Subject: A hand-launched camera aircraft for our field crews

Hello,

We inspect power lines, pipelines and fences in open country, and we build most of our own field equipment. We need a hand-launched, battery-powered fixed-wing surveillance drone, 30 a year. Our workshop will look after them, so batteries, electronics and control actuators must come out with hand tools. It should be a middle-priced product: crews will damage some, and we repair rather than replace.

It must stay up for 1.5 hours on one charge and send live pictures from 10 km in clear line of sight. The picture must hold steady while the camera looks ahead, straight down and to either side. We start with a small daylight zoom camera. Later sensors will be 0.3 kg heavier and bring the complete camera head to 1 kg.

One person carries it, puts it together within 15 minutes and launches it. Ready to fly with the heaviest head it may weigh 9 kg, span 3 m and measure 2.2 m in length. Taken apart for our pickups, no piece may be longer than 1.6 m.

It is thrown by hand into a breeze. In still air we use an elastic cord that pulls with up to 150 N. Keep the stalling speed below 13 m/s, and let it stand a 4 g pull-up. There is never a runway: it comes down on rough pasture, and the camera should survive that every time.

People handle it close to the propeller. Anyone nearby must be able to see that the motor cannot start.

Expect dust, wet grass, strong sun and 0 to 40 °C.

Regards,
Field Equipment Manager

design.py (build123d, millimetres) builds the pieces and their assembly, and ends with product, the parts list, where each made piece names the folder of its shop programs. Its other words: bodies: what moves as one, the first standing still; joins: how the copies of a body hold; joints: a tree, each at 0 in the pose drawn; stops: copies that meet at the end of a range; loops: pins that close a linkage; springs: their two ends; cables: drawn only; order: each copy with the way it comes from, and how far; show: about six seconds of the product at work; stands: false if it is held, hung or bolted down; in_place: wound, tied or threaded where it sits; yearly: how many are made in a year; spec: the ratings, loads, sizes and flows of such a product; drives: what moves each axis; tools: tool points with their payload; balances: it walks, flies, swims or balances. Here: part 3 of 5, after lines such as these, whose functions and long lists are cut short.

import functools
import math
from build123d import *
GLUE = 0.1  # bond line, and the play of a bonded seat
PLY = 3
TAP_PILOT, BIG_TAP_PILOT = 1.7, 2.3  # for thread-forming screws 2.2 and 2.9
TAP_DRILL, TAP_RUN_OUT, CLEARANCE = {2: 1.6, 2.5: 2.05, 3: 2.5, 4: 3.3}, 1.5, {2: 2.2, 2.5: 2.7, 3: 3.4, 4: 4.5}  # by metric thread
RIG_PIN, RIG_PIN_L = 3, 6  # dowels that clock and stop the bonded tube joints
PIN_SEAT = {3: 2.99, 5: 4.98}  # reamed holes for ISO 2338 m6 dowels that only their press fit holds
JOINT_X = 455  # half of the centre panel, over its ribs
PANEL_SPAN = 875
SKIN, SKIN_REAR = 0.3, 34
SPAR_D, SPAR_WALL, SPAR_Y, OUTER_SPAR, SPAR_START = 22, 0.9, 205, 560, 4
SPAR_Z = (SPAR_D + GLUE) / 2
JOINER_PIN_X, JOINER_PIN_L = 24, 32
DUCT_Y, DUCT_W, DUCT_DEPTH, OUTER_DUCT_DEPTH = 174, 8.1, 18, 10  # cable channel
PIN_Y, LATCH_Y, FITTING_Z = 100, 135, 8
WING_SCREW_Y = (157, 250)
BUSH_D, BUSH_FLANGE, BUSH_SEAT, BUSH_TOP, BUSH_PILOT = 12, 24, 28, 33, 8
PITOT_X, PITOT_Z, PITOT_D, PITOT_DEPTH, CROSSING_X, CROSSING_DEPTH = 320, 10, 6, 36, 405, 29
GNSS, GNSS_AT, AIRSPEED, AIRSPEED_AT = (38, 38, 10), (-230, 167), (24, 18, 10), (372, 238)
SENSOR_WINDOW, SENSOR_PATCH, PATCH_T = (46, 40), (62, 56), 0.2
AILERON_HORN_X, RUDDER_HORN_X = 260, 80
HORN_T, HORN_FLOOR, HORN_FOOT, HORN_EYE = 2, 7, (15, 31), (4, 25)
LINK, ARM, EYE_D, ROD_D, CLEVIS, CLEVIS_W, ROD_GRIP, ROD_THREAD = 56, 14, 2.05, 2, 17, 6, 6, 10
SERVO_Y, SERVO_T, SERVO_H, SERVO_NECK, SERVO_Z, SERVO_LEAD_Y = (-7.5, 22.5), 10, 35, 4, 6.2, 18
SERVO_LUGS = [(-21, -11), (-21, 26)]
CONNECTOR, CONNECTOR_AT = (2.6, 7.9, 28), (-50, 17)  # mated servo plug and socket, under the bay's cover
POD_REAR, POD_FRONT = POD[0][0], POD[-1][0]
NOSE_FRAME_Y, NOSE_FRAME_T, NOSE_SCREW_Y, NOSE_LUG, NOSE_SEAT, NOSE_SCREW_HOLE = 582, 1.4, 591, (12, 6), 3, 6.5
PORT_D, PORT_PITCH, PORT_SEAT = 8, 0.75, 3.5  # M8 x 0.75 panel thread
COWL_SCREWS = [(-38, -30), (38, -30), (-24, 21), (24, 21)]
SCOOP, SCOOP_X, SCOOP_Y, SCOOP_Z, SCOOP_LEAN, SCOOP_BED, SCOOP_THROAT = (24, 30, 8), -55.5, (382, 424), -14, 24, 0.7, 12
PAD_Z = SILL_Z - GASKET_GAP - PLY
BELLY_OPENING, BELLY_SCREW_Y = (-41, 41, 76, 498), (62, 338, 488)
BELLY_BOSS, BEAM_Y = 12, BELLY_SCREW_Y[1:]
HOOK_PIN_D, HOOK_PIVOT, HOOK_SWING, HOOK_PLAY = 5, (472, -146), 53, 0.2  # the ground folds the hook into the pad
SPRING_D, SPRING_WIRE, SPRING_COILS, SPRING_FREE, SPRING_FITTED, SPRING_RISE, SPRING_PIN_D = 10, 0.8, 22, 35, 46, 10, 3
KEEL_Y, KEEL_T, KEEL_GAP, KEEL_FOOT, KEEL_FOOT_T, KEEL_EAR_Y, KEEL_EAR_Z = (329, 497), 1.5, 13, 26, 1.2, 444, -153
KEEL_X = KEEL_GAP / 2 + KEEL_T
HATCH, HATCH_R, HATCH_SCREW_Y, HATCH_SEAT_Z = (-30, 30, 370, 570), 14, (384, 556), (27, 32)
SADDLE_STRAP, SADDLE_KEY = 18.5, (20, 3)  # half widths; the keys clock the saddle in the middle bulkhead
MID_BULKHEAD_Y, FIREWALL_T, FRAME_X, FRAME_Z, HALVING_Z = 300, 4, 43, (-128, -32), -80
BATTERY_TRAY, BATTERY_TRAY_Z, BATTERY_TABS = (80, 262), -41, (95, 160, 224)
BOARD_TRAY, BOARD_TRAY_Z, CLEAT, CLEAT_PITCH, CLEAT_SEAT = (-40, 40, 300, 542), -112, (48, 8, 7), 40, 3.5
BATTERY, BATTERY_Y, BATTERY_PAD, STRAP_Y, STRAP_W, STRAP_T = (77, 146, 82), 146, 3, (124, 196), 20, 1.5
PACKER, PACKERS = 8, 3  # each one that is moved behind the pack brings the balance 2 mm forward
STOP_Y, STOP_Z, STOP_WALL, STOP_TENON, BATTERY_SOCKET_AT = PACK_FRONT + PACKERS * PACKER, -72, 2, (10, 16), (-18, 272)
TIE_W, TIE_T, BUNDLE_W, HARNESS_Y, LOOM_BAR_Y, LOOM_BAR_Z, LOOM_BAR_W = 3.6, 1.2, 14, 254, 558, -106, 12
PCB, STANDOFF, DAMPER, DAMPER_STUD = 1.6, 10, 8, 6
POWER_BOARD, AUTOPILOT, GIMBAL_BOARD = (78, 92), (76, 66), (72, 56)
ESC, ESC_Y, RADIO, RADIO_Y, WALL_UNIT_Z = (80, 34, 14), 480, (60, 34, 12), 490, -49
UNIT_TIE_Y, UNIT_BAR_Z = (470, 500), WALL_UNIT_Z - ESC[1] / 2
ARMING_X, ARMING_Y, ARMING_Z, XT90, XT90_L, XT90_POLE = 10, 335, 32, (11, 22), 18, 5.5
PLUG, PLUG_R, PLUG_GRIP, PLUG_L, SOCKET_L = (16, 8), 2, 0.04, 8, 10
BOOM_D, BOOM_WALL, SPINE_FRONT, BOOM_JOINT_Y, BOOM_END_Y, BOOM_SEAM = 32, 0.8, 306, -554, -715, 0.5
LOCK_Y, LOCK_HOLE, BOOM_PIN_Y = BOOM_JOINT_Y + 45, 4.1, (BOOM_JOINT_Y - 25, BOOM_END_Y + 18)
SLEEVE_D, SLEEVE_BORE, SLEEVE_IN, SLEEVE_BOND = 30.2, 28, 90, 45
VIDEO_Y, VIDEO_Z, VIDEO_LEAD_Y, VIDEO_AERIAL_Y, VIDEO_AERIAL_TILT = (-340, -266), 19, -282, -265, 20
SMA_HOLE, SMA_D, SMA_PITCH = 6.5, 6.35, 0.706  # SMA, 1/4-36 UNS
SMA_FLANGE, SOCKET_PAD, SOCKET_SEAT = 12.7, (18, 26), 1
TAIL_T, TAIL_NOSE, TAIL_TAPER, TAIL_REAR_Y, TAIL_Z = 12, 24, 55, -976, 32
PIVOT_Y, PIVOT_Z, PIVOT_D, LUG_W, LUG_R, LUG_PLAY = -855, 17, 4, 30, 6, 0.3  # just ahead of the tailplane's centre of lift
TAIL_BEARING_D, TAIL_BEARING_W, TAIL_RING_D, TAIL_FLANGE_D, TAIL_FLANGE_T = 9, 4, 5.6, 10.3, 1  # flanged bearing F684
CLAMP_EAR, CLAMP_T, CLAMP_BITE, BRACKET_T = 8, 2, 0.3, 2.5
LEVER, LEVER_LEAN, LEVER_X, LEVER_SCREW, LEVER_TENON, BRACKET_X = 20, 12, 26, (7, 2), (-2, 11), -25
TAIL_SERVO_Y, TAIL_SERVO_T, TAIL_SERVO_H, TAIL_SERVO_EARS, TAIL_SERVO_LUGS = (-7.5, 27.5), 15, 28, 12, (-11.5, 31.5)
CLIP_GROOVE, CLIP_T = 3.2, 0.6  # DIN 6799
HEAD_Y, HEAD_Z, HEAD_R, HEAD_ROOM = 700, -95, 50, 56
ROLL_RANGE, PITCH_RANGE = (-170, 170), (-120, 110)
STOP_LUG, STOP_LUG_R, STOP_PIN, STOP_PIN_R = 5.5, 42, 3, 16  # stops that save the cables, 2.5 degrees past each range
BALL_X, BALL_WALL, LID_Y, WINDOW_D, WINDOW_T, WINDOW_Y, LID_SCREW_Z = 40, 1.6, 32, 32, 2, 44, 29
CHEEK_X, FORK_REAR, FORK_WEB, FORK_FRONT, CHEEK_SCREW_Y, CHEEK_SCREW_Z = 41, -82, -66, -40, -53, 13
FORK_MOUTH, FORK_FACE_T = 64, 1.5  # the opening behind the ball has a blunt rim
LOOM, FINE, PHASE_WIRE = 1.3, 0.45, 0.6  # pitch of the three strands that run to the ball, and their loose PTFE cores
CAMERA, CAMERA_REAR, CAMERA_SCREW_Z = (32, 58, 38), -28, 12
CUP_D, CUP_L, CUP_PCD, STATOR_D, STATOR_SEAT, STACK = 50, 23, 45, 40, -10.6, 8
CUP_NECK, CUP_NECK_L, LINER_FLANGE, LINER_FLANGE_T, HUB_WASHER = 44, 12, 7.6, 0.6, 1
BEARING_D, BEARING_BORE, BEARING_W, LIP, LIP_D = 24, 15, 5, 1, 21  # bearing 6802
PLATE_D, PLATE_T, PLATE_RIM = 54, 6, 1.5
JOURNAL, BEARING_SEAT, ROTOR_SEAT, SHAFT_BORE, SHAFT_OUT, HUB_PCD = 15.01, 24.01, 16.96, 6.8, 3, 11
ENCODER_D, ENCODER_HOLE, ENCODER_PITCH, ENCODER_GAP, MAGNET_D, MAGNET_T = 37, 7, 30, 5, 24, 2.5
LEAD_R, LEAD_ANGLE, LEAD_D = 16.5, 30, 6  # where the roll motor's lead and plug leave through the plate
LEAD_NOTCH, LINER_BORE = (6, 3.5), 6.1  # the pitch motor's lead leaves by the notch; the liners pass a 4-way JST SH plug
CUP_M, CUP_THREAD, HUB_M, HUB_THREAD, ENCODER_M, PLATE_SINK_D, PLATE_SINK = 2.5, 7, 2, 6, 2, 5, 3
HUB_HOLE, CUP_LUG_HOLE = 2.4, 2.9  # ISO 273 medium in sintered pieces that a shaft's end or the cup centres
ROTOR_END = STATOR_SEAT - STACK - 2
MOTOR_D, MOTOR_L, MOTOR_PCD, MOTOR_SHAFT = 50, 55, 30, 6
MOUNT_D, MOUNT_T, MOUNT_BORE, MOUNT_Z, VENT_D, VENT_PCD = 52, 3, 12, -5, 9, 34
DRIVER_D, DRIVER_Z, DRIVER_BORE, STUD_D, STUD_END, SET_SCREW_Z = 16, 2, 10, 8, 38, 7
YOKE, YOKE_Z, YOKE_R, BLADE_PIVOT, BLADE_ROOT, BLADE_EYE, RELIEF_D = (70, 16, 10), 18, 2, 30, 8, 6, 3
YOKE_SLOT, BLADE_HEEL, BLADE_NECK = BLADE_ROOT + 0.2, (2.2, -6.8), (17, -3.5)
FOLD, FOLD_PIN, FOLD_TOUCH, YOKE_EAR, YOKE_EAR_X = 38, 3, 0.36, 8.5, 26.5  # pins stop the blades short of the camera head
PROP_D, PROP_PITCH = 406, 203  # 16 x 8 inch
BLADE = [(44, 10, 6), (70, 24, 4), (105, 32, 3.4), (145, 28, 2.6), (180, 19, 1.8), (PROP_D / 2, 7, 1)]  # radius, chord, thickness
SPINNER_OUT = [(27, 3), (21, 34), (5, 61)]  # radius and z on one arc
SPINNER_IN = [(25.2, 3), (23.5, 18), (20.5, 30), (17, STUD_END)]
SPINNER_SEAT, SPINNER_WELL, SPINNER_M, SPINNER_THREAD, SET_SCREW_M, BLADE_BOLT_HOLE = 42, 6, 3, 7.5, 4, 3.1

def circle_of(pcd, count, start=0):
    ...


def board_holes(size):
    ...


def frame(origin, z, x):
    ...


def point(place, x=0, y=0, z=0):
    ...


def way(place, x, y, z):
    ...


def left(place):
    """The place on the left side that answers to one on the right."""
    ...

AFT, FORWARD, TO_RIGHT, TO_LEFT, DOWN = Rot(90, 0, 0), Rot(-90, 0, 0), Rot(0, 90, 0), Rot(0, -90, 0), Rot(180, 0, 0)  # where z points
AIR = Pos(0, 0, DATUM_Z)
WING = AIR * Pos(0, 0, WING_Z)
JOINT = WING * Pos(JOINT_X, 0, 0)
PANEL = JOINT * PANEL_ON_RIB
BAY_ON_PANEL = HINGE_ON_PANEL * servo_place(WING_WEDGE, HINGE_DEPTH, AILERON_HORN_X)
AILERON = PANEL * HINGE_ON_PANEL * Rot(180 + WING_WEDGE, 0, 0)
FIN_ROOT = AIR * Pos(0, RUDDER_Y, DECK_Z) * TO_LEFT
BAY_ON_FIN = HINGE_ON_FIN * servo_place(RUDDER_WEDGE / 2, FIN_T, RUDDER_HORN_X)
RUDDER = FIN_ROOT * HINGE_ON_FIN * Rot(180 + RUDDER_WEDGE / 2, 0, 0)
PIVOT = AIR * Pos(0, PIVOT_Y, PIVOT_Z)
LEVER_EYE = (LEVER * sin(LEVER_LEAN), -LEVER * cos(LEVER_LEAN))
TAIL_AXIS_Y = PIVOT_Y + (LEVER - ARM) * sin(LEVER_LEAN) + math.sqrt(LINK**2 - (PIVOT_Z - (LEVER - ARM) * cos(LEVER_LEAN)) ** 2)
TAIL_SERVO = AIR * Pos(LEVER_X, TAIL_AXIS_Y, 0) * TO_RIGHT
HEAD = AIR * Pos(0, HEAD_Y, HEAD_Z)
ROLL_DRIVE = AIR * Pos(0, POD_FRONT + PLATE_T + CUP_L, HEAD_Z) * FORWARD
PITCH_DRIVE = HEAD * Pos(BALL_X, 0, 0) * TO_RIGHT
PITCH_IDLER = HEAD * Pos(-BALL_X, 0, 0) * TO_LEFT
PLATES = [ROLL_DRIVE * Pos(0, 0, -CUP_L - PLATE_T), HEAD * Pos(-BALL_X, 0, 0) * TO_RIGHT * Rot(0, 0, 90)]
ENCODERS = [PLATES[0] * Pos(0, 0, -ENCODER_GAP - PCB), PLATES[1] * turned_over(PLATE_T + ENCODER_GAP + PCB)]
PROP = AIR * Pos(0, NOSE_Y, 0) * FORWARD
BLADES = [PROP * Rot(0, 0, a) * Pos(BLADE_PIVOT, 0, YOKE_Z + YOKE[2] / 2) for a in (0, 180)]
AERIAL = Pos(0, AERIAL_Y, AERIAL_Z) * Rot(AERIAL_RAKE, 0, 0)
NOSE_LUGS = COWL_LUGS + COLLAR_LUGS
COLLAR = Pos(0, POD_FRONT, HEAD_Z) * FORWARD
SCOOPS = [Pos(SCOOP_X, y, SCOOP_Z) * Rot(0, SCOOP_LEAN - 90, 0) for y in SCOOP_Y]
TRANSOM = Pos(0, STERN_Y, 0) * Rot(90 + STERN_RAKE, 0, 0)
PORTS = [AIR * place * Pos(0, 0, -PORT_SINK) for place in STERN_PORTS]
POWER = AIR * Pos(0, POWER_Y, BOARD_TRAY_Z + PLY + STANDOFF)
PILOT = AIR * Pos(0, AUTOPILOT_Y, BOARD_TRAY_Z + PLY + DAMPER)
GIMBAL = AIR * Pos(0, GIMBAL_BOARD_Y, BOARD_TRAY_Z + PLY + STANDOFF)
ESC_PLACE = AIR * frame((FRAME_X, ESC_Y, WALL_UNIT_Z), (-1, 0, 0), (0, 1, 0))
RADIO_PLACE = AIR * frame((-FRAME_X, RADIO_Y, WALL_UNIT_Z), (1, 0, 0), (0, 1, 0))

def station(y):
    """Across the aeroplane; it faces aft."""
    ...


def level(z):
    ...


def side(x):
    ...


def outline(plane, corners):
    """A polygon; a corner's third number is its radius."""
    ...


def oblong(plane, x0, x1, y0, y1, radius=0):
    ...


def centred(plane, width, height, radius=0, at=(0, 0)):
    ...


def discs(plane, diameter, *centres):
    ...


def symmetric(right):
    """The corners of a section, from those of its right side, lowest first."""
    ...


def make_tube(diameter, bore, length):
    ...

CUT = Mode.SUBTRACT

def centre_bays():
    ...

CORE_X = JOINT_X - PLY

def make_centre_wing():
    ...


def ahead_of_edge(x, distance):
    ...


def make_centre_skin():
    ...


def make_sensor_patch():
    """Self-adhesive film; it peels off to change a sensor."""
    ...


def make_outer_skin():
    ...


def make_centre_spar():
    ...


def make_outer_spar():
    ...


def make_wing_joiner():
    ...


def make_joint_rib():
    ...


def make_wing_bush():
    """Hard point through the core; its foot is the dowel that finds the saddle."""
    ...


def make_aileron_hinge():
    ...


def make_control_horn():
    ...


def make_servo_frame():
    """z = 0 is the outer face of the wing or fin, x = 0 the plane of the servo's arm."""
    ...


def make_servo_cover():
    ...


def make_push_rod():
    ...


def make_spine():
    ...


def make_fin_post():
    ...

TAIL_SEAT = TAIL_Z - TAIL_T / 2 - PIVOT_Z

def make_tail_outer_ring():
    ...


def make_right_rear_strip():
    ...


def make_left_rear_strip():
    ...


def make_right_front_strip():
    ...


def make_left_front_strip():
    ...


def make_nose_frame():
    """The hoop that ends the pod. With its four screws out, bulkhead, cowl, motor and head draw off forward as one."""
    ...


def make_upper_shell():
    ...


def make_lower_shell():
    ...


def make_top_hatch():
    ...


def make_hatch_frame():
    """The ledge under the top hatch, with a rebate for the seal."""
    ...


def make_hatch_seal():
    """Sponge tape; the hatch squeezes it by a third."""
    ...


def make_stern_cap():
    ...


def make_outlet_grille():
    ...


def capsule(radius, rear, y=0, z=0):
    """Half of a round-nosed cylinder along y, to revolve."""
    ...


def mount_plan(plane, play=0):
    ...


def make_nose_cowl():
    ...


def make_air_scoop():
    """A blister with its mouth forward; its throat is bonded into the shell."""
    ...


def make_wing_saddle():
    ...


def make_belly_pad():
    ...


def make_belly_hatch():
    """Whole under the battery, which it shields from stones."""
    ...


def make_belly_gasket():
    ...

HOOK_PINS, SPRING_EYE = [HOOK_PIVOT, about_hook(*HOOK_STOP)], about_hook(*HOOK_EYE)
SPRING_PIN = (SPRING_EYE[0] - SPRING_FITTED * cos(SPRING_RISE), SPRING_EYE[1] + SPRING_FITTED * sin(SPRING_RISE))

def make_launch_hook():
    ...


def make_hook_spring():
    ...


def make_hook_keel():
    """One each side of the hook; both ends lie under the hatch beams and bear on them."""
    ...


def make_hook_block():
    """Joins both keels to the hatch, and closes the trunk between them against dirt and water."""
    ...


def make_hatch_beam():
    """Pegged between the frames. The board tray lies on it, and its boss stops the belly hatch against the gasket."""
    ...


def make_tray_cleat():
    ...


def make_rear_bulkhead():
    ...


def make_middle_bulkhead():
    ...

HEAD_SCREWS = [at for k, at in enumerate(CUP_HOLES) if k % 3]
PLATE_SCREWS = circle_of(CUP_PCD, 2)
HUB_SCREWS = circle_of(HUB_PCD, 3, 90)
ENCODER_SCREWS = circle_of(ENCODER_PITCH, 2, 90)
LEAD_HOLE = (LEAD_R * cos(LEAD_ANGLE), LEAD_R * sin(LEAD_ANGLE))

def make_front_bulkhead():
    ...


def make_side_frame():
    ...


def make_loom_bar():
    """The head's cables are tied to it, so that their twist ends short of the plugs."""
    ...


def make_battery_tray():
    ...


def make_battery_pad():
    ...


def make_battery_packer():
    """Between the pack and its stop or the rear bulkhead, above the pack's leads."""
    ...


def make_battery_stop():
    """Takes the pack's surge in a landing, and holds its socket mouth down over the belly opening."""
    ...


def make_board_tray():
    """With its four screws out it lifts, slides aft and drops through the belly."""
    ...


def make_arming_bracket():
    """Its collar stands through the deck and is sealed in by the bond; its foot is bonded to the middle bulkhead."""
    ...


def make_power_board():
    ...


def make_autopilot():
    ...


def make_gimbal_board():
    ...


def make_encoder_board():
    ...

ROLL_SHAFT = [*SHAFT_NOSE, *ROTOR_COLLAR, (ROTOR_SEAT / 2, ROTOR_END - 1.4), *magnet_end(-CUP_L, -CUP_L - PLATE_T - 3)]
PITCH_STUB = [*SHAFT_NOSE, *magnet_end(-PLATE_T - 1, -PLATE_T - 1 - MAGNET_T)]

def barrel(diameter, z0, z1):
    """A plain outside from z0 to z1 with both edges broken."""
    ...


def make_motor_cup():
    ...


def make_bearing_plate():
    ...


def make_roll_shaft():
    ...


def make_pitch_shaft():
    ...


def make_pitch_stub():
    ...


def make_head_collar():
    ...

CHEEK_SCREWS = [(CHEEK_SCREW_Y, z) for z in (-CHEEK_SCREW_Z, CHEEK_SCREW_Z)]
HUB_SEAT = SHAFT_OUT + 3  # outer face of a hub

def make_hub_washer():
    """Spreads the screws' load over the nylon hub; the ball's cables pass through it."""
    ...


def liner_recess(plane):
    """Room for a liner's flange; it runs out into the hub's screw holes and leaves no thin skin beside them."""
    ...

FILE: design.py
def make_gimbal_fork():
    """The drum that rolls; its rear lip runs inside the collar as a labyrinth."""
    hub, r = Plane(Pos(0, FORK_WEB - 1, 0) * FORWARD), HEAD_R
    with BuildPart() as room:
        extrude(discs(station(FORK_FRONT - FORK_FACE_T), 2 * r - 3), FORK_FRONT - FORK_WEB - 4)
        extrude(centred(Plane.XY, 2 * CHEEK_X - 5, 200), r, both=True, mode=Mode.INTERSECT)
        for s in (-1, 1):  # a buttress for each of the cheeks' screws
            for y, z in CHEEK_SCREWS:
                extrude(oblong(side(s * CHEEK_X), FORK_WEB - 4, y + 4, z - 4, z + 4, 3.9), -s * 8, mode=CUT)
        with BuildSketch(station(FORK_WEB)):  # ribs carry the ball's weight to the hub
            Circle(11.5)
            with PolarLocations(r / 2, 6, 30):
                Rectangle(r, 4)
            Circle(8.2, mode=CUT)
        extrude(amount=-9.5, mode=CUT)
    with BuildPart() as fork:
        revolve(outline(Plane.XY, [(0, FORK_WEB), (r - 3.5, FORK_WEB), (r - 3.5, FORK_REAR - 6), (r - 2, FORK_REAR - 6), (r - 2, FORK_REAR), (r, FORK_REAR), (r, FORK_FRONT), (0, FORK_FRONT)]), Axis.Y)
        add(room.part, mode=CUT)
        Sphere(r + 1.5, mode=CUT)
        extrude(discs(station(FORK_FRONT), FORK_MOUTH), FORK_FACE_T, mode=CUT)
        extrude(discs(hub.offset(-LIP), 18), HUB_SEAT + LIP)
        extrude(discs(hub.offset(-LIP), JOURNAL + GLUE), SHAFT_OUT + LIP, mode=CUT)
        extrude(discs(hub, SHAFT_BORE), HUB_SEAT, mode=CUT)
        extrude(liner_recess(hub), SHAFT_OUT + LINER_FLANGE_T + 0.2, mode=CUT)
        extrude(oblong(station(FORK_WEB), -STOP_LUG / 2, STOP_LUG / 2, STOP_LUG_R, r - 2.5), FORK_WEB + HEAD_Y - POD_FRONT - 2.5)  # roll stop
        extrude(discs(hub, HUB_HOLE, *HUB_SCREWS), HUB_SEAT, mode=CUT)
        for s in (-1, 1):
            extrude(oblong(Plane.XY, s * CHEEK_X, s * 60, FORK_WEB + 2, 0), r, both=True, mode=CUT)
        extrude(discs(Plane.YZ, BIG_TAP_PILOT, *CHEEK_SCREWS), r, both=True, mode=CUT)
        extrude(centred(Plane.YZ, 12, 6, 2, (CHEEK_SCREW_Y, 0)), r, both=True, mode=CUT)  # cable way
    return fork.part


def make_fork_cheek():
    hub = Plane(Pos(BALL_X, 0, 0) * TO_RIGHT)
    with BuildPart() as cheek:
        revolve(capsule(HEAD_R, FORK_WEB + 2), Axis.Y)
        extrude(oblong(side(CHEEK_X), -100, 27, -27, 27, 26.9), 12, mode=Mode.INTERSECT)
        extrude(discs(hub.offset(-LIP), 18), 3)
        extrude(discs(hub.offset(-LIP), JOURNAL + GLUE), SHAFT_OUT + LIP, mode=CUT)
        extrude(discs(hub, HUB_HOLE, *HUB_SCREWS), 12, mode=CUT)
        extrude(discs(hub.offset(HUB_SEAT), 4.2, *HUB_SCREWS), 6, mode=CUT)
        extrude(liner_recess(hub), SHAFT_OUT + LINER_FLANGE_T + 0.2, mode=CUT)
        with BuildSketch(side(CHEEK_X)):  # the pitch stop's pin runs here
            with BuildLine(mode=Mode.PRIVATE):
                track = CenterArc((0, 0), STOP_PIN_R, PITCH_RANGE[0] - 1, PITCH_RANGE[1] - PITCH_RANGE[0] + 2)
            SlotArc(track, STOP_PIN + 0.8)
        extrude(amount=3.5, mode=CUT)
        extrude(oblong(side(BALL_X - LIP), CHEEK_SCREW_Y - 6, 2, -LOOM - 0.8, LOOM + 0.8), 9.5, mode=CUT)  # cable groove
        extrude(discs(side(CHEEK_X), 3.2, *CHEEK_SCREWS), 10, mode=CUT)
        extrude(discs(side(CHEEK_X + 3), 6.4, *CHEEK_SCREWS), 10, mode=CUT)
    return cheek.part


LID_SCREWS = [(0, -LID_SCREW_Z), (0, LID_SCREW_Z)]
CAMERA_SCREWS = [(0, -CAMERA_SCREW_Z), (0, CAMERA_SCREW_Z)]


def make_camera_ball():
    cup_end, plate_face = BALL_X - CUP_L, PLATE_T - BALL_X
    with BuildPart() as room:
        Sphere(HEAD_R - BALL_WALL)
        Box(2 * (BALL_X - BALL_WALL), 2 * HEAD_R, 2 * HEAD_R, mode=Mode.INTERSECT)
        extrude(discs(side(cup_end - 3), CUP_D + 3.5), 40, mode=CUT)
        extrude(discs(side(plate_face + 7), PLATE_D + 3.5), -30, mode=CUT)
        extrude(centred(station(CAMERA_REAR), 10, 34, 4), 30, mode=CUT)
        for _, z in LID_SCREWS:
            extrude(oblong(station(LID_Y), -3.5, 3.5, z - math.copysign(3.5, z), 2 * z), 8, mode=CUT)
    with BuildPart() as ball:
        Sphere(HEAD_R)
        extrude(oblong(Plane.XY, -BALL_X, BALL_X, -60, LID_Y), 60, both=True, mode=Mode.INTERSECT)
        add(room.part, mode=CUT)
        extrude(discs(side(cup_end), CUP_D + 0.2), 30, mode=CUT)  # seat of the motor cup, on two lugs
        extrude(centred(side(cup_end), 60, CAMERA[2] + 1), -4, mode=CUT)
        extrude(oblong(side(cup_end), -30, 0, -LEAD_NOTCH[0] / 2, LEAD_NOTCH[0] / 2), LEAD_NOTCH[1], mode=CUT)  # the motor's lead
        extrude(discs(side(cup_end), CUP_LUG_HOLE, *circle_of(CUP_PCD, 2, 90)), -4, mode=CUT)
        extrude(discs(side(plate_face + PLATE_RIM + 0.3), PLATE_D + 0.2), -20, mode=CUT)  # seat of the bearing plate
        extrude(discs(side(plate_face), PLATE_D - 2), 8, mode=CUT)
        extrude(discs(side(plate_face), 4.8, *PLATE_SCREWS), 7)
        for y, _ in PLATE_SCREWS:
            extrude(centred(side(plate_face + 2), 8, 7, 0, (y * 1.03, 0)), 5)
        extrude(discs(side(plate_face), TAP_PILOT, *PLATE_SCREWS), 7, mode=CUT)
        extrude(discs(station(CAMERA_REAR), 2.2, *CAMERA_SCREWS), 30, mode=CUT)
        extrude(discs(station(CAMERA_REAR - 4), 5, *CAMERA_SCREWS), 30, mode=CUT)
        extrude(discs(station(LID_Y), TAP_PILOT, *LID_SCREWS), 8, mode=CUT)
    return ball.part


def make_ball_lid():
    with BuildPart() as room:
        Sphere(HEAD_R - BALL_WALL)
        split(bisect_by=station(WINDOW_Y - 1.2))
        extrude(discs(station(LID_Y), 8, *LID_SCREWS), -20, mode=CUT)
    with BuildPart() as lid:
        Sphere(HEAD_R)
        extrude(oblong(Plane.XY, -60, 60, LID_Y, WINDOW_Y + WINDOW_T), 60, both=True, mode=Mode.INTERSECT)
        add(room.part, mode=CUT)
        extrude(discs(station(LID_Y), WINDOW_D - 4), -20, mode=CUT)
        extrude(discs(station(WINDOW_Y), WINDOW_D + 0.4), -5, mode=CUT)
        extrude(discs(station(LID_Y), 2.4, *LID_SCREWS), -20, mode=CUT)
        extrude(discs(station(LID_Y + 3), 5, *LID_SCREWS), -20, mode=CUT)
    return lid.part

def make_camera_window():
    with BuildPart() as window:
        extrude(discs(Plane.XY, WINDOW_D), WINDOW_T)
    return window.part


# ==== Propeller drive
MOTOR_SCREWS = circle_of(MOTOR_PCD, 4, 45)
DRIVER = [(STUD_D / 2 - 0.8, STUD_END), (STUD_D / 2, STUD_END - 0.8), (STUD_D / 2, YOKE_Z), *barrel(DRIVER_D, YOKE_Z, DRIVER_Z)]
SLOT_FLOOR = BLADE_PIVOT - BLADE_EYE - 0.05
RELIEFS = [(sx * (SLOT_FLOOR + 0.6), sy * (YOKE_SLOT / 2 - 0.6)) for sx in (-1, 1) for sy in (-1, 1)]


def make_motor_mount():
    with BuildPart() as mount:
        extrude(mount_plan(Plane.XY), MOUNT_T)
        Hole(MOUNT_BORE / 2)
        with Locations(*MOTOR_SCREWS):
            Hole(CLEARANCE[4] / 2)
        with PolarLocations(VENT_PCD / 2, 4):
            Hole(VENT_D / 2)
    return mount.part


def make_propeller_driver():
    with BuildPart() as driver:
        revolve(outline(Plane.XZ, [(0, STUD_END), *DRIVER, (0, DRIVER_Z)]), Axis.Z)
        extrude(discs(level(DRIVER_Z), MOTOR_SHAFT), DRIVER_BORE, mode=CUT)
        extrude(discs(level(DRIVER_Z), MOTOR_SHAFT - 0.2), DRIVER_BORE + 1, mode=CUT)
        extrude(discs(level(STUD_END), SPINNER_M), -SPINNER_THREAD, mode=CUT)
        extrude(discs(level(STUD_END), TAP_DRILL[SPINNER_M]), -SPINNER_THREAD - TAP_RUN_OUT, mode=CUT)
        extrude(discs(Plane.YZ, SET_SCREW_M, (0, SET_SCREW_Z)), DRIVER_D, both=True, mode=CUT)
    return driver.part


def fold_pin():
    """x and z of the pin on which the neck of a folded blade lies, from the blade's pivot."""
    neck = Vector(BLADE_NECK) - Vector(BLADE_HEEL)
    centre = Vector(BLADE_HEEL) + neck * FOLD_TOUCH + neck.normalized().rotate(Axis.Z, -90) * (FOLD_PIN / 2)
    return tuple(centre.rotate(Axis.Z, -FOLD))[:2]


FOLD_PINS = [(s * (BLADE_PIVOT + fold_pin()[0]), YOKE[2] / 2 + fold_pin()[1]) for s in (1, -1)]


def make_propeller_yoke():
    length, width, thick = YOKE
    with BuildPart() as yoke:
        extrude(centred(level(-YOKE_EAR), length, width, YOKE_R), thick + YOKE_EAR)
        extrude(centred(Plane.XY, 2 * YOKE_EAR_X, width), -YOKE_EAR, mode=CUT)
        Hole(STUD_D / 2 + 0.05)
        chamfer(yoke.edges().filter_by(GeomType.CIRCLE).group_by(SortBy.RADIUS)[-1], 0.5)
        for s in (-1, 1):
            extrude(oblong(Plane.XY, s * SLOT_FLOOR, s * length, -YOKE_SLOT / 2, YOKE_SLOT / 2), thick, both=True, mode=CUT)
        with Locations(*RELIEFS):
            Hole(RELIEF_D / 2)
        extrude(discs(Plane.XZ, BLADE_BOLT_HOLE, (-BLADE_PIVOT, thick / 2), (BLADE_PIVOT, thick / 2)), width, both=True, mode=CUT)
        extrude(discs(Plane.XZ, PIN_SEAT[FOLD_PIN], *FOLD_PINS), width, both=True, mode=CUT)
    return yoke.part


SPINNER_SLOT = (YOKE[1] + 1, YOKE_Z + YOKE[2] + 0.5)  # width, end


def make_spinner():
    tip, hole, well = SPINNER_OUT[-1][1], CLEARANCE[SPINNER_M] / 2, SPINNER_WELL / 2
    with BuildPart() as spinner:
        with BuildSketch(Plane.XZ):
            with BuildLine():
                ThreePointArc(*SPINNER_OUT)
                Polyline(SPINNER_OUT[0], *SPINNER_IN, (hole, STUD_END), (hole, SPINNER_SEAT), (well, SPINNER_SEAT), (well, tip), SPINNER_OUT[-1])
            make_face()
        revolve(axis=Axis.Z)
        extrude(centred(Plane.XY, 80, SPINNER_SLOT[0]), SPINNER_SLOT[1], mode=CUT)
    return spinner.part


CAP_HEADS = {2: (3.8, 2, 1.5), 2.5: (4.5, 2.5, 2), 3: (5.5, 3, 2.5)}  # ISO 4762: diameter, height, key
BUTTON_HEADS = {3: (5.7, 1.65, 2), 4: (7.6, 2.2, 2.5)}  # ISO 7380
FLANGED_HEADS = {4: (9.4, 2.2, 2.5)}  # ISO 7380-2
PAN_HEADS = {2.2: (4.2, 1.8, 1.5), 2.9: (5.6, 2.4, 2)}  # thread-forming


def make_screw(heads, size, length):
    diameter, height, key = heads[size]
    with BuildPart() as screw:
        extrude(discs(Plane.XY, diameter), height)
        fillet(screw.edges().sort_by(Axis.Z)[-1], height * (0.1 if heads is CAP_HEADS else 0.6))
        extrude(discs(Plane.XY, size), -length)
        with BuildSketch(level(height)):
            RegularPolygon(key / 2, 6, major_radius=False)
        extrude(amount=-0.55 * height, mode=CUT)
    return screw.part


def knurl(z, size):
    with BuildSketch(level(z)) as sketch:
        Circle(2 * size)
        with PolarLocations(2 * size, 20):
            Circle(0.6, mode=CUT)
    return sketch.sketch


def make_thumb_screw(size, length):
    with BuildPart() as screw:
        extrude(knurl(0, size), size / 2 + 1.5)
        extrude(discs(Plane.XY, size), -length)
    return screw.part


def make_thumb_nut(size):
    with BuildPart() as nut:
        extrude(discs(Plane.XY, 2 * size), 1.3 * size)
        extrude(knurl(1.3 * size, size), size)
        Hole(size / 2)
    return nut.part


def make_set_screw():
    with BuildPart() as screw:
        extrude(discs(Plane.XY, 4), -5)
        chamfer(screw.edges().sort_by(Axis.Z)[0], 0.45)
        with BuildSketch():
            RegularPolygon(1, 6, major_radius=False)
        extrude(amount=-2, mode=CUT)
    return screw.part


def make_nut(flats, bore, height, collar=0):
    with BuildPart() as nut:
        with BuildSketch():
            RegularPolygon(flats / 2, 6, major_radius=False)
        extrude(amount=height)
        extrude(discs(Plane.XY, flats - 0.3), height + collar)
        Hole(bore / 2)
    return nut.part


def make_insert(size, length):
    with BuildPart() as insert:
        extrude(discs(Plane.XY, size + 1), -length)
        Hole(size / 2)
    return insert.part


def make_dowel(diameter, length):
    with BuildPart() as dowel:
        extrude(discs(Plane.XY, diameter), length)
        chamfer(dowel.edges().filter_by(GeomType.CIRCLE), diameter / 10)
    return dowel.part


def make_e_clip():
    with BuildPart() as clip:
        add(make_tube(7, CLIP_GROOVE, CLIP_T))
        extrude(oblong(Plane.XY, 0, 5, -1.35, 1.35), CLIP_T, mode=CUT)
    return clip.part


def make_wing_servo():
    """The output is the z axis, and the arm swings on z = 0."""
    with BuildPart() as case:
        extrude(oblong(level(-SERVO_NECK), -SERVO_T / 2, SERVO_T / 2, *SERVO_Y, 1), -SERVO_H)
        extrude(centred(Plane.YZ, 43, 7, 3, (sum(SERVO_Y) / 2, SERVO_LUGS[0][0])), 1, both=True)
        extrude(discs(Plane.YZ, 2.3, *[(y, x) for x, y in SERVO_LUGS]), 1, both=True, mode=CUT)
        extrude(discs(level(-SERVO_NECK), 5.05), -8, mode=CUT)
    return case.part


def make_tail_servo():
    with BuildPart() as case:
        extrude(oblong(level(-SERVO_NECK), -TAIL_SERVO_T / 2, TAIL_SERVO_T / 2, *TAIL_SERVO_Y, 1), -TAIL_SERVO_H)
        extrude(centred(level(-TAIL_SERVO_EARS), TAIL_SERVO_T, 49, 2, (0, sum(TAIL_SERVO_Y) / 2)), 2)
        with Locations(*[(0, y) for y in TAIL_SERVO_LUGS]):
            Hole(1.15)
        extrude(discs(level(-SERVO_NECK), 5.05), -8, mode=CUT)
    return case.part


def make_servo_arm():
    with BuildPart() as arm:
        extrude(outline(Plane.XY, symmetric([(3.5, 0), (2.2, ARM + 2.5, 2)])), HORN_T / 2, both=True)
        extrude(discs(level(HORN_T / 2), 8), 0.1 - SERVO_NECK - HORN_T / 2)
        extrude(discs(level(2.2), 5), -SERVO_NECK - 10)
        with Locations((0, ARM)):
            Hole(EYE_D / 2)
    return arm.part


def make_clevis():
    with BuildPart() as clevis:
        extrude(oblong(Plane.XY, -2.5, 2.5, -3, CLEVIS, 1), CLEVIS_W / 2, both=True)
        extrude(oblong(Plane.XY, -3, 3, -3, 9.5), HORN_T / 2 + 0.15, both=True, mode=CUT)
        extrude(discs(station(CLEVIS), ROD_D), 8, mode=CUT)
        Hole(1)
        extrude(discs(Plane.XY, EYE_D), CLEVIS_W, mode=CUT)
    return clevis.part


def make_motor_stator():
    with BuildPart() as stator:
        extrude(discs(Plane.XY, MOTOR_D), -12)
        with BuildSketch(level(-12)):
            Circle(MOTOR_D / 2 - 4.4)
            with PolarLocations(MOTOR_D / 2 - 6, 12):
                Rectangle(8, 2, mode=CUT)
        extrude(amount=-33)
        extrude(oblong(level(-8), -7.5, 7.5, 20, 31), -4)  # the three leads leave here
        extrude(discs(Plane.XY, 4, *MOTOR_SCREWS), -7, mode=CUT)
        extrude(discs(Plane.XY, 7, *circle_of(VENT_PCD, 4)), -12, mode=CUT)
        Hole(MOTOR_SHAFT / 2 + 0.02)
    return stator.part


def make_motor_rotor():
    flats = SET_SCREW_Z - MOUNT_Z
    with BuildPart() as rotor:
        extrude(discs(level(-MOTOR_L), MOTOR_D), MOTOR_L - 12.5)
        chamfer(rotor.edges().sort_by(Axis.Z)[0], 3)
        extrude(discs(level(-47), MOTOR_D - 8), 40, mode=CUT)
        with PolarLocations(14, 6):
            Hole(4)
        extrude(discs(level(-47), 10), 1.9)
        extrude(discs(level(-MOTOR_L), MOTOR_SHAFT), MOTOR_L - MOUNT_Z + DRIVER_Z + DRIVER_BORE)
        for s in (-1, 1):
            extrude(oblong(level(flats), s * 2.5, s * 4, -3, 3), 3, both=True, mode=CUT)
    return rotor.part


def make_blade():
    """A flat on its root stops it open."""
    with BuildPart() as blade:
        for radius, chord, thick in BLADE:
            with BuildSketch(side(radius - BLADE_PIVOT)):
                Ellipse(chord / 2, thick / 2, rotation=math.degrees(math.atan(PROP_PITCH / (2 * math.pi * radius))))
        loft()
        extrude(outline(Plane.XZ, [(-BLADE_EYE, 4.5), (-BLADE_EYE, -4.6, BLADE_EYE), BLADE_HEEL, BLADE_NECK, (17, 3.5), (3, 5)]), BLADE_ROOT / 2, both=True)
        extrude(discs(Plane.XZ, 3.05), BLADE_ROOT, both=True, mode=CUT)
    return blade.part


def make_torque_stator():
    with BuildPart() as stator:
        add(make_tube(STATOR_D, 25.5, STACK))
        with BuildSketch(level(STACK / 2)):
            Circle(STATOR_D / 2 - 1.5)
            Circle(14, mode=CUT)
            with PolarLocations(16, 12, 15):
                Rectangle(8, 0.8, mode=CUT)
        extrude(amount=7.6, both=True)
    return stator.part


def make_liner(length):
    """Its flange is caught between the shaft's end and the hub."""
    with BuildPart() as liner:
        extrude(discs(Plane.XY, SHAFT_BORE - 0.1), -length)
        extrude(discs(Plane.XY, LINER_FLANGE), LINER_FLANGE_T)
        Hole(LINER_BORE / 2)
    return liner.part


def make_damper():
    with BuildPart() as damper:
        extrude(discs(Plane.XY, 8), DAMPER)
        extrude(discs(level(-DAMPER_STUD), 3), DAMPER + 2 * DAMPER_STUD)
    return damper.part


def make_cable_tie(width, height):
    """Drawn tight round a bundle that runs along y and stands on z = 0."""
    with BuildPart() as tie:
        extrude(oblong(Plane.XZ, -width / 2 - TIE_T, width / 2 + TIE_T, -TIE_T, height + TIE_T, TIE_T), TIE_W / 2, both=True)
        extrude(oblong(Plane.XZ, -width / 2, width / 2, 0, height), TIE_W, both=True, mode=CUT)
        extrude(centred(level(height), 6.4, 6.2, 1.2), 4.6)
    return tie.part


def make_servo_connector():
    thick, width, length = CONNECTOR
    with BuildPart() as connector:
        extrude(centred(Plane.XY, thick, width), length / 2 - 0.2)
        extrude(centred(level(length), thick, width), 0.2 - length / 2)
        extrude(centred(Plane.XY, thick - 1, width - 1), length)
    return connector.part


def make_camera():
    width, length, height = CAMERA
    with BuildPart() as camera:
        extrude(centred(station(CAMERA_REAR), width, height, 3), -length)
        extrude(discs(station(CAMERA_REAR + length), 27), -11)
        extrude(discs(station(CAMERA_REAR + length + 11), 21), 1.5, mode=CUT)
        extrude(discs(station(CAMERA_REAR), 2, *CAMERA_SCREWS), -5, mode=CUT)
    return camera.part


def make_block(size, radius):
    with BuildPart() as block:
        extrude(centred(Plane.XY, *size[:2], radius), size[2])
    return block.part


def make_battery():
    with BuildPart() as pack:
        Box(*BATTERY, align=(Align.CENTER, Align.CENTER, Align.MAX))
        fillet(pack.edges().filter_by(Axis.Y), 3)
    return pack.part


def make_battery_strap():
    half, low, high = BATTERY[0] / 2, -BATTERY[2], BATTERY_PAD + PLY
    with BuildPart() as strap:
        extrude(oblong(Plane.XZ, -half - STRAP_T, half + STRAP_T, low - STRAP_T, high + STRAP_T, 2), STRAP_W / 2, both=True)
        extrude(oblong(Plane.XZ, -half, half, low, high), STRAP_W, both=True, mode=CUT)
    return strap.part


def make_finned_case(size):
    with BuildPart() as unit:
        add(make_block(size, 2))
        with Locations((0, 0, size[2])), GridLocations(1, 4, 1, 7):
            Box(size[0], 2, 5, mode=CUT)
    return unit.part


def make_video_transmitter():
    rear, front = VIDEO_Y
    with BuildPart() as unit:
        extrude(outline(Plane.YZ, [(rear + 2, 0), (front - 6, 0), (front - 8, 19, 6), (rear + 14, 19, 6)]), 12, both=True)
        with Locations((0, (rear + front) / 2, 19)), GridLocations(4, 1, 5, 1):
            Box(1.6, front - rear, 5, mode=CUT)
    return unit.part


def make_video_socket():
    with BuildPart() as socket:
        extrude(discs(level(-4), SMA_D), 11)
        extrude(centred(Plane.XY, SMA_FLANGE, SMA_FLANGE, 1), 2)
    return socket.part


def make_video_aerial():
    elbow, knuckle, tip = Vector(-3.5, -5, 8), Vector(-14, -30, 8), Vector(-77, 2, 33)
    with BuildPart() as aerial:
        extrude(discs(level(2), 13), 11)
        for a, b, diameter in ((elbow * 0.6 + Vector(0, 0, 3.2), knuckle, 7), (knuckle, tip, 6)):
            extrude(discs(Plane(a, z_dir=b - a), diameter), (b - a).length)
        for at, radius in ((knuckle, 6.5), (tip, 4)):
            with Locations(at):
                Sphere(radius)
        extrude(discs(level(2), SMA_D), 6, mode=CUT)
    return aerial.part


def make_aerial_base():
    with BuildPart() as base:
        extrude(discs(level(-4), SMA_D - GLUE), 4)
        extrude(discs(Plane.XY, 11), 14)
        extrude(discs(Plane.XY, SMA_D), 20)
    return base.part


def make_aerial():
    with BuildPart() as aerial:
        revolve(outline(Plane.XZ, [(0, 7), (SMA_D / 2, 7), (SMA_D / 2, 0), (6, 0), (6, 40), (3.2, 135), (3.2, 196), (3.8, 200), (3.8, 212, 3), (0, 212)]), Axis.Z)
    return aerial.part


def make_tail_lamp():
    with BuildPart() as lamp:
        revolve(outline(Plane.XZ, [(0, -10), (2.5, -10), (2.5, 0), (4.4, 0), (3.6, 13, 3), (0, 13)]), Axis.Z)
    return lamp.part


def make_stern_port():
    """A sealed miniature panel switch or socket."""
    with BuildPart() as port:
        revolve(outline(Plane.XZ, [(0, -16), (PORT_D / 2, -16), (PORT_D / 2, 0), (5.2, 0), (5.2, 2, 0.6), (3, 2), (3, 3.5, 0.6), (0, 3.5)]), Axis.Z)
    return port.part


def make_pitot_probe():
    with BuildPart() as probe:
        revolve(outline(Plane.XZ, [(0.6, 0), (PITOT_D / 2, 0), (PITOT_D / 2, 55), (2, 60), (2, 112, 1.2), (0.6, 112)]), Axis.Z)
    return probe.part


def plug_nose(width, height):
    """Two corners are cut off: the key."""
    x, y = width / 2 - 1.5, height / 2 - 1.5
    return outline(Plane.XY, [(-x, -y), (x, -y), (x, y - 1.5), (x - 1.5, y), (1.5 - x, y), (-x, y - 1.5)])


def make_socket(size, length):
    with BuildPart() as socket:
        extrude(centred(Plane.XY, *size, PLUG_R), -length)
        extrude(plug_nose(*size), -length / 2, mode=CUT)
    return socket.part


def make_plug(size, length, nose):
    with BuildPart() as plug:
        extrude(centred(Plane.XY, *size, PLUG_R), length)
        extrude(plug_nose(*[across + PLUG_GRIP for across in size]), -nose)
        chamfer(plug.edges().group_by(Axis.Z)[0], 0.5)
    return plug.part


def make_power_plug(length):
    """XT90, with ribs for finger and thumb."""
    with BuildPart() as plug:
        add(make_plug(XT90, length, 8.5))
        for k in range(3):
            extrude(centred(level(length - 5 * k), XT90[0] + 2, XT90[1] + 2, PLUG_R + 1), -2)
    return plug.part


# ==== Places of what repeats. Servos and links count: right aileron, left aileron, rudder, tailplane
def pair(place):
    return [place, left(place)]


def link_ends(arm, eye):
    """Both clevises of the link from a servo's arm to an eye; each looks along y at the other."""
    pin, eye, axis = Vector(point(arm, 0, ARM)), Vector(eye), Vector(way(arm, 0, 0, 1))
    return [frame(a, axis, (b - a).cross(axis)) for a, b in ((pin, eye), (eye, pin))]


def at_servos(offset):
    """A place in the servo's bay: in both wings, then in the fin."""
    return [*pair(PANEL * BAY_ON_PANEL * offset), FIN_ROOT * BAY_ON_FIN * offset]


SERVO_IN_BAY = Pos(0, 0, SERVO_Z) * TO_RIGHT
ARMS = [*at_servos(SERVO_IN_BAY * Rot(0, 0, -90)), TAIL_SERVO * Rot(0, 0, LEVER_LEAN - 90)]
FLAPS = [*pair(AILERON), RUDDER]
EYES = [*[point(flap, x, *HORN_EYE) for flap, x in zip(FLAPS, (AILERON_HORN_X, -AILERON_HORN_X, RUDDER_HORN_X))], point(PIVOT, LEVER_X, *LEVER_EYE)]
LINKS = [link_ends(arm, eye) for arm, eye in zip(ARMS, EYES)]
BAYS = at_servos(Pos())
TIP = PANEL * Pos(*ahead_of_edge(PANEL_SPAN, 0))
SLEEVE = AIR * Pos(0, BOOM_JOINT_Y - SLEEVE_BOND, 0) * FORWARD
FIELD_JOINTS = [WING * Pos(0, DUCT_Y, -SKIN), *pair(JOINT * frame((0, DUCT_Y, FITTING_Z), (1, 0, 0), (0, 1, 0))), SLEEVE * Pos(0, 0, SLEEVE_BOND + SLEEVE_IN)]
PACK = AIR * Pos(0, BATTERY_Y, BATTERY_TRAY_Z - BATTERY_PAD)
ARMING = AIR * Pos(ARMING_X, ARMING_Y, ARMING_Z)
BATTERY_SOCKET = AIR * Pos(*BATTERY_SOCKET_AT, STOP_Z) * DOWN * Rot(0, 0, 90)
SPRING = AIR * Pos(0, *SPRING_EYE) * Rot(90 - SPRING_RISE, 0, 0)
BOARD_POSTS = [place * Pos(x, y) for place, size in ((POWER, POWER_BOARD), (GIMBAL, GIMBAL_BOARD), (PILOT, AUTOPILOT)) for x, y in board_holes(size)]
CLAMP = PIVOT * Pos(0, 0, TAIL_SEAT + TAIL_T - CLAMP_BITE)
TAIL_PLUG_X = LEVER_X - SERVO_NECK - TAIL_SERVO_H - CONNECTOR[0] / 2
CONNECTORS = [*at_servos(Pos(*CONNECTOR_AT, SERVO_Z + (SERVO_T - CONNECTOR[1]) / 2) * AFT),
              AIR * Pos(TAIL_PLUG_X, TAIL_AXIS_Y + TAIL_SERVO_Y[1] - 3, 0) * AFT]  # this one lies behind the servo, in its opening
GNSS_PLACE = WING * Pos(*GNSS_AT, centre_bays()[0][-2][-1] - GNSS[2])
AIRSPEED_PLACE = WING * Pos(*AIRSPEED_AT, centre_bays()[0][-1][-1] - AIRSPEED[2])


if __name__ == "__main__":
    side_frame, hatch_beam, air_scoop = make_side_frame(), make_hatch_beam(), make_air_scoop()
    outer_skin, outer_spar, wing_joiner, joint_rib, wing_bush = make_outer_skin(), make_outer_spar(), make_wing_joiner(), make_joint_rib(), make_wing_bush()
    aileron_hinge, control_horn, servo_frame, servo_cover, push_rod = make_aileron_hinge(), make_control_horn(), make_servo_frame(), make_servo_cover(), make_push_rod()
    fin_post, motor_cup, bearing_plate, encoder_board, fork_cheek = make_fin_post(), make_motor_cup(), make_bearing_plate(), make_encoder_board(), make_fork_cheek()
    wing_servo, servo_arm, clevis, blade, battery_strap, e_clip = make_wing_servo(), make_servo_arm(), make_clevis(), make_blade(), make_battery_strap(), make_e_clip()
    torque_stator, torque_rotor, ring_magnet = make_torque_stator(), make_tube(24.7, 17, STACK + 4), make_tube(MAGNET_D, 15.05, MAGNET_T)
    inner_ring, outer_ring = make_tube(17.9, BEARING_BORE, BEARING_W), make_tube(BEARING_D, 18.3, BEARING_W)
    field_socket, field_plug = make_socket(PLUG, SOCKET_L), make_plug(PLUG, PLUG_L, 4.5)
    hook_keel, tray_cleat, battery_packer, sensor_patch = make_hook_keel(), make_tray_cleat(), make_battery_packer(), make_sensor_patch()
    standoff, damper, spacer, servo_connector = make_nut(5.5, 3, STANDOFF), make_damper(), make_tube(4, 2.2, ENCODER_GAP), make_servo_connector()
    controller_tie, radio_tie = (make_cable_tie(thick + PLY, height) for _, height, thick in (ESC, RADIO))
    m2x6, m2x8, m2x12, m25x8, m25x16, m3x22 = (make_screw(CAP_HEADS, *size) for size in ((2, 6), (2, 8), (2, 12), (2.5, 8), (2.5, 16), (3, 22)))
    m3x6, m3x8, m4x8 = (make_screw(BUTTON_HEADS, *size) for size in ((3, 6), (3, 8), (4, 8)))
    tapping_short, tapping_long, cheek_screw, cowl_screw = (make_screw(PAN_HEADS, *size) for size in ((2.2, 6.5), (2.2, 9.5), (2.9, 9.5), (2.9, 13)))
    insert_m3, insert_m4, insert_m5 = make_insert(3, 5), make_insert(4, 8), make_insert(5, 8)
    wing_screw, belly_screw, set_screw = make_thumb_screw(5, 50), make_screw(FLANGED_HEADS, 4, 10), make_set_screw()
    lock_nut, rod_nut, damper_nut, port_nut = make_nut(5.5, 3, 2.4, 1.6), make_nut(4, ROD_D, 1.6), make_nut(5.5, 3, 2.4), make_nut(10, PORT_D, 2)
    washer, hook_pin, incidence_pin = make_tube(6, 2.7, 0.5), make_dowel(HOOK_PIN_D, 2 * KEEL_X), make_dowel(4, 20)
    rigging_pin, joiner_pin, fold_stop = make_dowel(RIG_PIN, RIG_PIN_L), make_dowel(RIG_PIN, JOINER_PIN_L), make_dowel(FOLD_PIN, YOKE[1])
    tail_inner_ring, tail_outer_ring = make_tube(TAIL_RING_D, PIVOT_D, TAIL_BEARING_W), make_tail_outer_ring()
    bearing_seats = [place * Pos(0, 0, z) for place, z in ((ROLL_DRIVE, -PLATE_T), (PLATES[0], LIP), (PITCH_DRIVE, -PLATE_T), (PLATES[1], LIP))]

    assembly = Compound(children=[
        *[AIR * Pos(x, 0, 0) * side_frame for x in (-FRAME_X - PLY, FRAME_X)],  # Side frame
        AIR * make_rear_bulkhead(),  # Rear bulkhead-1
        AIR * make_middle_bulkhead(),  # Middle bulkhead-1
        AIR * make_front_bulkhead(),  # Front bulkhead-1
        AIR * Pos(0, 0, BATTERY_TRAY_Z) * make_battery_tray(),  # Battery tray-1
        AIR * make_battery_stop(),  # Battery stop-1
        BATTERY_SOCKET * make_socket(XT90, XT90_L),  # Battery socket-1
        BATTERY_SOCKET * make_power_plug(XT90_L),  # Battery plug-1
        AIR * Pos(0, 0, BOARD_TRAY_Z) * make_board_tray(),  # Board tray-1
        *[AIR * Pos(0, y, 0) * hatch_beam for y in BEAM_Y],  # Hatch beam
        *[AIR * Pos(0, y, BOARD_TRAY_Z + PLY) * tray_cleat for y in BEAM_Y],  # Tray cleat
        *[AIR * Pos(x, y, BOARD_TRAY_Z - CLEAT_SEAT) * DOWN * cowl_screw for y in BEAM_Y for x, _ in circle_of(CLEAT_PITCH, 2)],  # Cleat screw
        AIR * Pos(0, LOOM_BAR_Y, LOOM_BAR_Z) * make_loom_bar(),  # Loom bar-1
        AIR * Pos(0, LOOM_BAR_Y, LOOM_BAR_Z) * make_cable_tie(BUNDLE_W, PLY + 1.8),  # Loom tie-1
        AIR * Pos(0, HARNESS_Y, BATTERY_TRAY_Z) * make_cable_tie(BUNDLE_W, PLY + 4.2),  # Harness tie-1
        AIR * make_spine(),  # Spine-1
        *[AIR * Pos(x, y, 0) * TO_LEFT * rigging_pin for x, y in ((SADDLE_STRAP, WING_SCREW_Y[1]), *[(BOOM_D / 2, y) for y in BOOM_PIN_Y])],  # Rigging pin
        AIR * make_wing_saddle(),  # Wing saddle-1
        *[WING * Pos(0, y, -SKIN - BUSH_PILOT) * insert_m5 for y in WING_SCREW_Y],  # Saddle insert
        AIR * make_upper_shell(),  # Upper shell-1
        AIR * make_lower_shell(),  # Lower shell-1
        AIR * make_right_rear_strip(),  # Right rear strip-1
        AIR * make_left_rear_strip(),  # Left rear strip-1
        AIR * make_right_front_strip(),  # Right front strip-1
        AIR * make_left_front_strip(),  # Left front strip-1
        AIR * make_nose_frame(),  # Nose frame-1
        *[AIR * place * insert_m3 for place in NOSE_LUGS],  # Nose insert
        *[AIR * place * Pos(0, 0, NOSE_SEAT) * m3x8 for place in NOSE_LUGS],  # Nose screw
        AIR * make_hatch_frame(),  # Hatch frame-1
        AIR * make_hatch_seal(),  # Hatch seal-1
        AIR * make_top_hatch(),  # Top hatch-1
        *[AIR * Pos(0, y, z) * insert_m3 for y, z in zip(HATCH_SCREW_Y, HATCH_SEAT_Z)],  # Hatch insert
        *[AIR * Pos(0, y, z + 4) * m3x8 for y, z in zip(HATCH_SCREW_Y, HATCH_SEAT_Z)],  # Hatch screw
        AIR * make_stern_cap(),  # Stern cap-1
        AIR * TRANSOM * make_outlet_grille(),  # Outlet grille-1
        PORTS[0] * make_stern_port(),  # Power switch-1
        PORTS[1] * make_stern_port(),  # Ground socket-1
        *[place * Pos(0, 0, -PORT_SEAT) * DOWN * port_nut for place in PORTS],  # Port nut
        *[AIR * place * Pos(0, 0, SCOOP_BED) * air_scoop for place in SCOOPS],  # Air scoop
        AIR * make_nose_cowl(),  # Nose cowl-1
        *[AIR * Pos(x, POD_FRONT - FIREWALL_T, z) * AFT * cowl_screw for x, z in COWL_SCREWS],  # Cowl screw
        AIR * Pos(0, 0, PAD_Z) * make_belly_hatch(),  # Belly hatch-1
        AIR * Pos(0, 0, PAD_Z + PLY) * make_belly_gasket(),  # Belly gasket-1
        AIR * Pos(0, 0, PAD_Z) * make_belly_pad(),  # Belly pad-1
        *[AIR * Pos(0, y, PAD_Z + PLY) * DOWN * insert_m4 for y in BELLY_SCREW_Y],  # Belly insert
        *[AIR * Pos(0, y, PAD_Z) * DOWN * belly_screw for y in BELLY_SCREW_Y],  # Belly screw
        AIR * make_hook_block(),  # Hook block-1
        AIR * make_launch_hook(),  # Launch hook-1
        *[AIR * Pos(x, 0, 0) * hook_keel for x in (-KEEL_X, KEEL_GAP / 2)],  # Hook keel
        *[AIR * Pos(-KEEL_X, y, z) * TO_RIGHT * hook_pin for y, z in HOOK_PINS],  # Hook pin
        AIR * Pos(-KEEL_X, *SPRING_PIN) * TO_RIGHT * make_dowel(SPRING_PIN_D, 2 * KEEL_X),  # Spring pin-1
        SPRING * make_hook_spring(),  # Hook spring-1
        PACK * make_battery(),  # Battery-1
        PACK * make_battery_pad(),  # Battery pad-1

        *[AIR * Pos(0, STOP_Y - k * PACKER, STOP_Z) * AFT * battery_packer for k in range(PACKERS)],  # Battery packer
        *[PACK * Pos(0, y - BATTERY_Y, 0) * battery_strap for y in STRAP_Y],  # Battery strap
        POWER * make_power_board(),  # Power board-1
        PILOT * make_autopilot(),  # Autopilot-1
        GIMBAL * make_gimbal_board(),  # Gimbal board-1
        *[post * Pos(0, 0, -STANDOFF) * standoff for post in BOARD_POSTS[:8]],  # Standoff
        *[post * Pos(0, 0, -DAMPER) * damper for post in BOARD_POSTS[8:]],  # Damper
        *[post * end * damper_nut for end in (Pos(0, 0, -DAMPER - PLY) * DOWN, Pos(0, 0, PCB)) for post in BOARD_POSTS[8:]],  # Damper nut
        *[post * Pos(0, 0, -STANDOFF - PLY) * DOWN * m3x8 for post in BOARD_POSTS[:8]],  # Tray screw
        *[post * Pos(0, 0, PCB) * m3x6 for post in BOARD_POSTS[:8]],  # Board screw
        ESC_PLACE * make_finned_case(ESC),  # Motor controller-1
        RADIO_PLACE * make_finned_case(RADIO),  # Command radio-1
        *[AIR * Pos(FRAME_X + (PLY - ESC[2]) / 2, y, UNIT_BAR_Z) * controller_tie for y in UNIT_TIE_Y],  # Controller tie
        *[AIR * Pos((RADIO[2] - PLY) / 2 - FRAME_X, y, UNIT_BAR_Z) * radio_tie for y in UNIT_TIE_Y],  # Radio tie
        AIR * make_arming_bracket(),  # Arming bracket-1
        ARMING * make_socket(XT90, XT90_L),  # Arming socket-1
        ARMING * make_power_plug(24),  # Arming plug-1
        AIR * AERIAL * make_aerial_base(),  # Aerial base-1
        AIR * AERIAL * Pos(0, 0, 14) * make_aerial(),  # Aerial-1
        *[place * field_socket for place in FIELD_JOINTS],  # Field socket
        *[place * field_plug for place in FIELD_JOINTS],  # Field plug

        PROP * Pos(0, 0, MOUNT_Z) * make_motor_mount(),  # Motor mount-1
        PROP * Pos(0, 0, MOUNT_Z) * make_motor_stator(),  # Motor stator-1
        PROP * Pos(0, 0, MOUNT_Z) * make_motor_rotor(),  # Motor rotor-1
        *[PROP * Pos(x, y, MOUNT_Z + MOUNT_T) * m4x8 for x, y in MOTOR_SCREWS],  # Motor screw
        PROP * make_propeller_driver(),  # Propeller driver-1
        *[place * set_screw for place in pair(PROP * Pos(7.5, 0, SET_SCREW_Z) * TO_RIGHT)],  # Set screw
        PROP * Pos(0, 0, YOKE_Z) * make_propeller_yoke(),  # Propeller yoke-1
        *[PROP * Pos(x, YOKE[1] / 2, YOKE_Z + z) * AFT * fold_stop for x, z in FOLD_PINS],  # Fold pin
        PROP * Pos(0, 0, YOKE_Z + YOKE[2]) * make_nut(13, STUD_D, 6.8, 2.4),  # Propeller nut-1
        *[place * blade for place in BLADES],  # Blade
        *[place * Pos(0, YOKE[1] / 2, 0) * FORWARD * m3x22 for place in BLADES],  # Blade bolt
        *[place * Pos(0, -YOKE[1] / 2, 0) * AFT * lock_nut for place in BLADES],  # Blade nut
        PROP * make_spinner(),  # Spinner-1
        PROP * Pos(0, 0, SPINNER_SEAT) * make_screw(CAP_HEADS, 3, 10),  # Spinner screw-1

        AIR * COLLAR * make_head_collar(),  # Head collar-1
        *[place * motor_cup for place in (ROLL_DRIVE, PITCH_DRIVE)],  # Motor cup
        *[place * bearing_plate for place in PLATES],  # Bearing plate
        *[place * Pos(0, 0, STATOR_SEAT - STACK) * torque_stator for place in (ROLL_DRIVE, PITCH_DRIVE)],  # Torque stator
        *[place * Pos(0, 0, ROTOR_END) * torque_rotor for place in (ROLL_DRIVE, PITCH_DRIVE)],  # Torque rotor
        *[seat * inner_ring for seat in bearing_seats],  # Inner ring
        *[seat * outer_ring for seat in bearing_seats],  # Outer ring
        ROLL_DRIVE * make_roll_shaft(),  # Roll shaft-1
        PITCH_DRIVE * make_pitch_shaft(),  # Pitch shaft-1
        PITCH_IDLER * make_pitch_stub(),  # Pitch stub-1
        ROLL_DRIVE * Pos(0, 0, SHAFT_OUT) * make_liner(SHAFT_OUT - ROLL_SHAFT[-1][1]),  # Roll liner-1
        PITCH_IDLER * Pos(0, 0, SHAFT_OUT) * make_liner(SHAFT_OUT - PITCH_STUB[-1][1]),  # Pitch liner-1
        PLATES[0] * Pos(*LEAD_HOLE) * make_tube(LEAD_D - GLUE, LEAD_D - 1, PLATE_T),  # Lead bush-1
        PITCH_DRIVE * Pos(0, STOP_PIN_R, -LIP - BEARING_W) * make_dowel(STOP_PIN, 10),  # Stop pin-1
        *[place * Pos(0, 0, shaft[-1][1]) * ring_magnet for place, shaft in ((ROLL_DRIVE, ROLL_SHAFT), (PITCH_IDLER, PITCH_STUB))],  # Ring magnet
        *[place * encoder_board for place in ENCODERS],  # Encoder board
        *[place * Pos(x, y, PCB) * spacer for place in ENCODERS for x, y in ENCODER_SCREWS],  # Encoder spacer
        *[place * Pos(x, y) * DOWN * m2x12 for place in ENCODERS for x, y in ENCODER_SCREWS],  # Encoder screw
        *[place * Pos(x, y) * DOWN * m25x8 for place in (PLATES[0] * Pos(0, 0, PLATE_SINK), PITCH_DRIVE * Pos(0, 0, -CUP_L - 3)) for x, y in PLATE_SCREWS],  # Cup screw
        *[PLATES[1] * Pos(x, y, PLATE_SINK) * DOWN * tapping_long for x, y in PLATE_SCREWS],  # Plate screw
        *[PLATES[0] * Pos(x, y, -FIREWALL_T) * DOWN * washer for x, y in HEAD_SCREWS],  # Head washer
        *[PLATES[0] * Pos(x, y, -FIREWALL_T - 0.5) * DOWN * m25x16 for x, y in HEAD_SCREWS],  # Head screw
        HEAD * make_gimbal_fork(),  # Gimbal fork-1
        *[HEAD * Rot(0, a, 0) * fork_cheek for a in (0, 180)],  # Fork cheek
        ROLL_DRIVE * Pos(0, 0, HUB_SEAT) * make_hub_washer(),  # Hub washer-1
        *[place * Pos(x, y, HUB_SEAT) * m2x8 for place in (ROLL_DRIVE * Pos(0, 0, HUB_WASHER), PITCH_DRIVE, PITCH_IDLER) for x, y in HUB_SCREWS],  # Hub screw
        *[HEAD * Rot(0, a, 0) * Pos(CHEEK_X + 3, y, z) * TO_RIGHT * cheek_screw for a in (0, 180) for y, z in CHEEK_SCREWS],  # Cheek screw
        HEAD * make_camera_ball(),  # Camera ball-1
        HEAD * make_camera(),  # Camera-1
        *[HEAD * Pos(x, CAMERA_REAR - 4, z) * AFT * m2x8 for x, z in CAMERA_SCREWS],  # Camera screw
        HEAD * make_ball_lid(),  # Ball lid-1
        HEAD * Pos(0, WINDOW_Y, 0) * FORWARD * make_camera_window(),  # Camera window-1
        *[HEAD * Pos(x, LID_Y + 3, z) * FORWARD * tapping_long for x, z in LID_SCREWS],  # Lid screw

        WING * make_centre_wing(),  # Centre wing-1
        WING * Pos(0, 0, -SKIN) * make_centre_skin(),  # Centre skin-1
        WING * Pos(-JOINT_X, SPAR_Y, SPAR_Z) * TO_RIGHT * make_centre_spar(),  # Centre spar-1
        *[WING * Pos(x, 0, 0) * joint_rib for x in (CORE_X, -JOINT_X)],  # Joint rib
        *[WING * Pos(0, y, 0) * wing_bush for y in WING_SCREW_Y],  # Wing bush
        *[WING * Pos(0, y, BUSH_TOP) * wing_screw for y in WING_SCREW_Y],  # Wing screw
        GNSS_PLACE * make_block(GNSS, 5),  # Satellite receiver-1
        AIRSPEED_PLACE * make_block(AIRSPEED, 2),  # Airspeed sensor-1
        *[WING * Pos(*at, -SKIN - PATCH_T) * sensor_patch for at in (GNSS_AT, AIRSPEED_AT)],  # Sensor patch
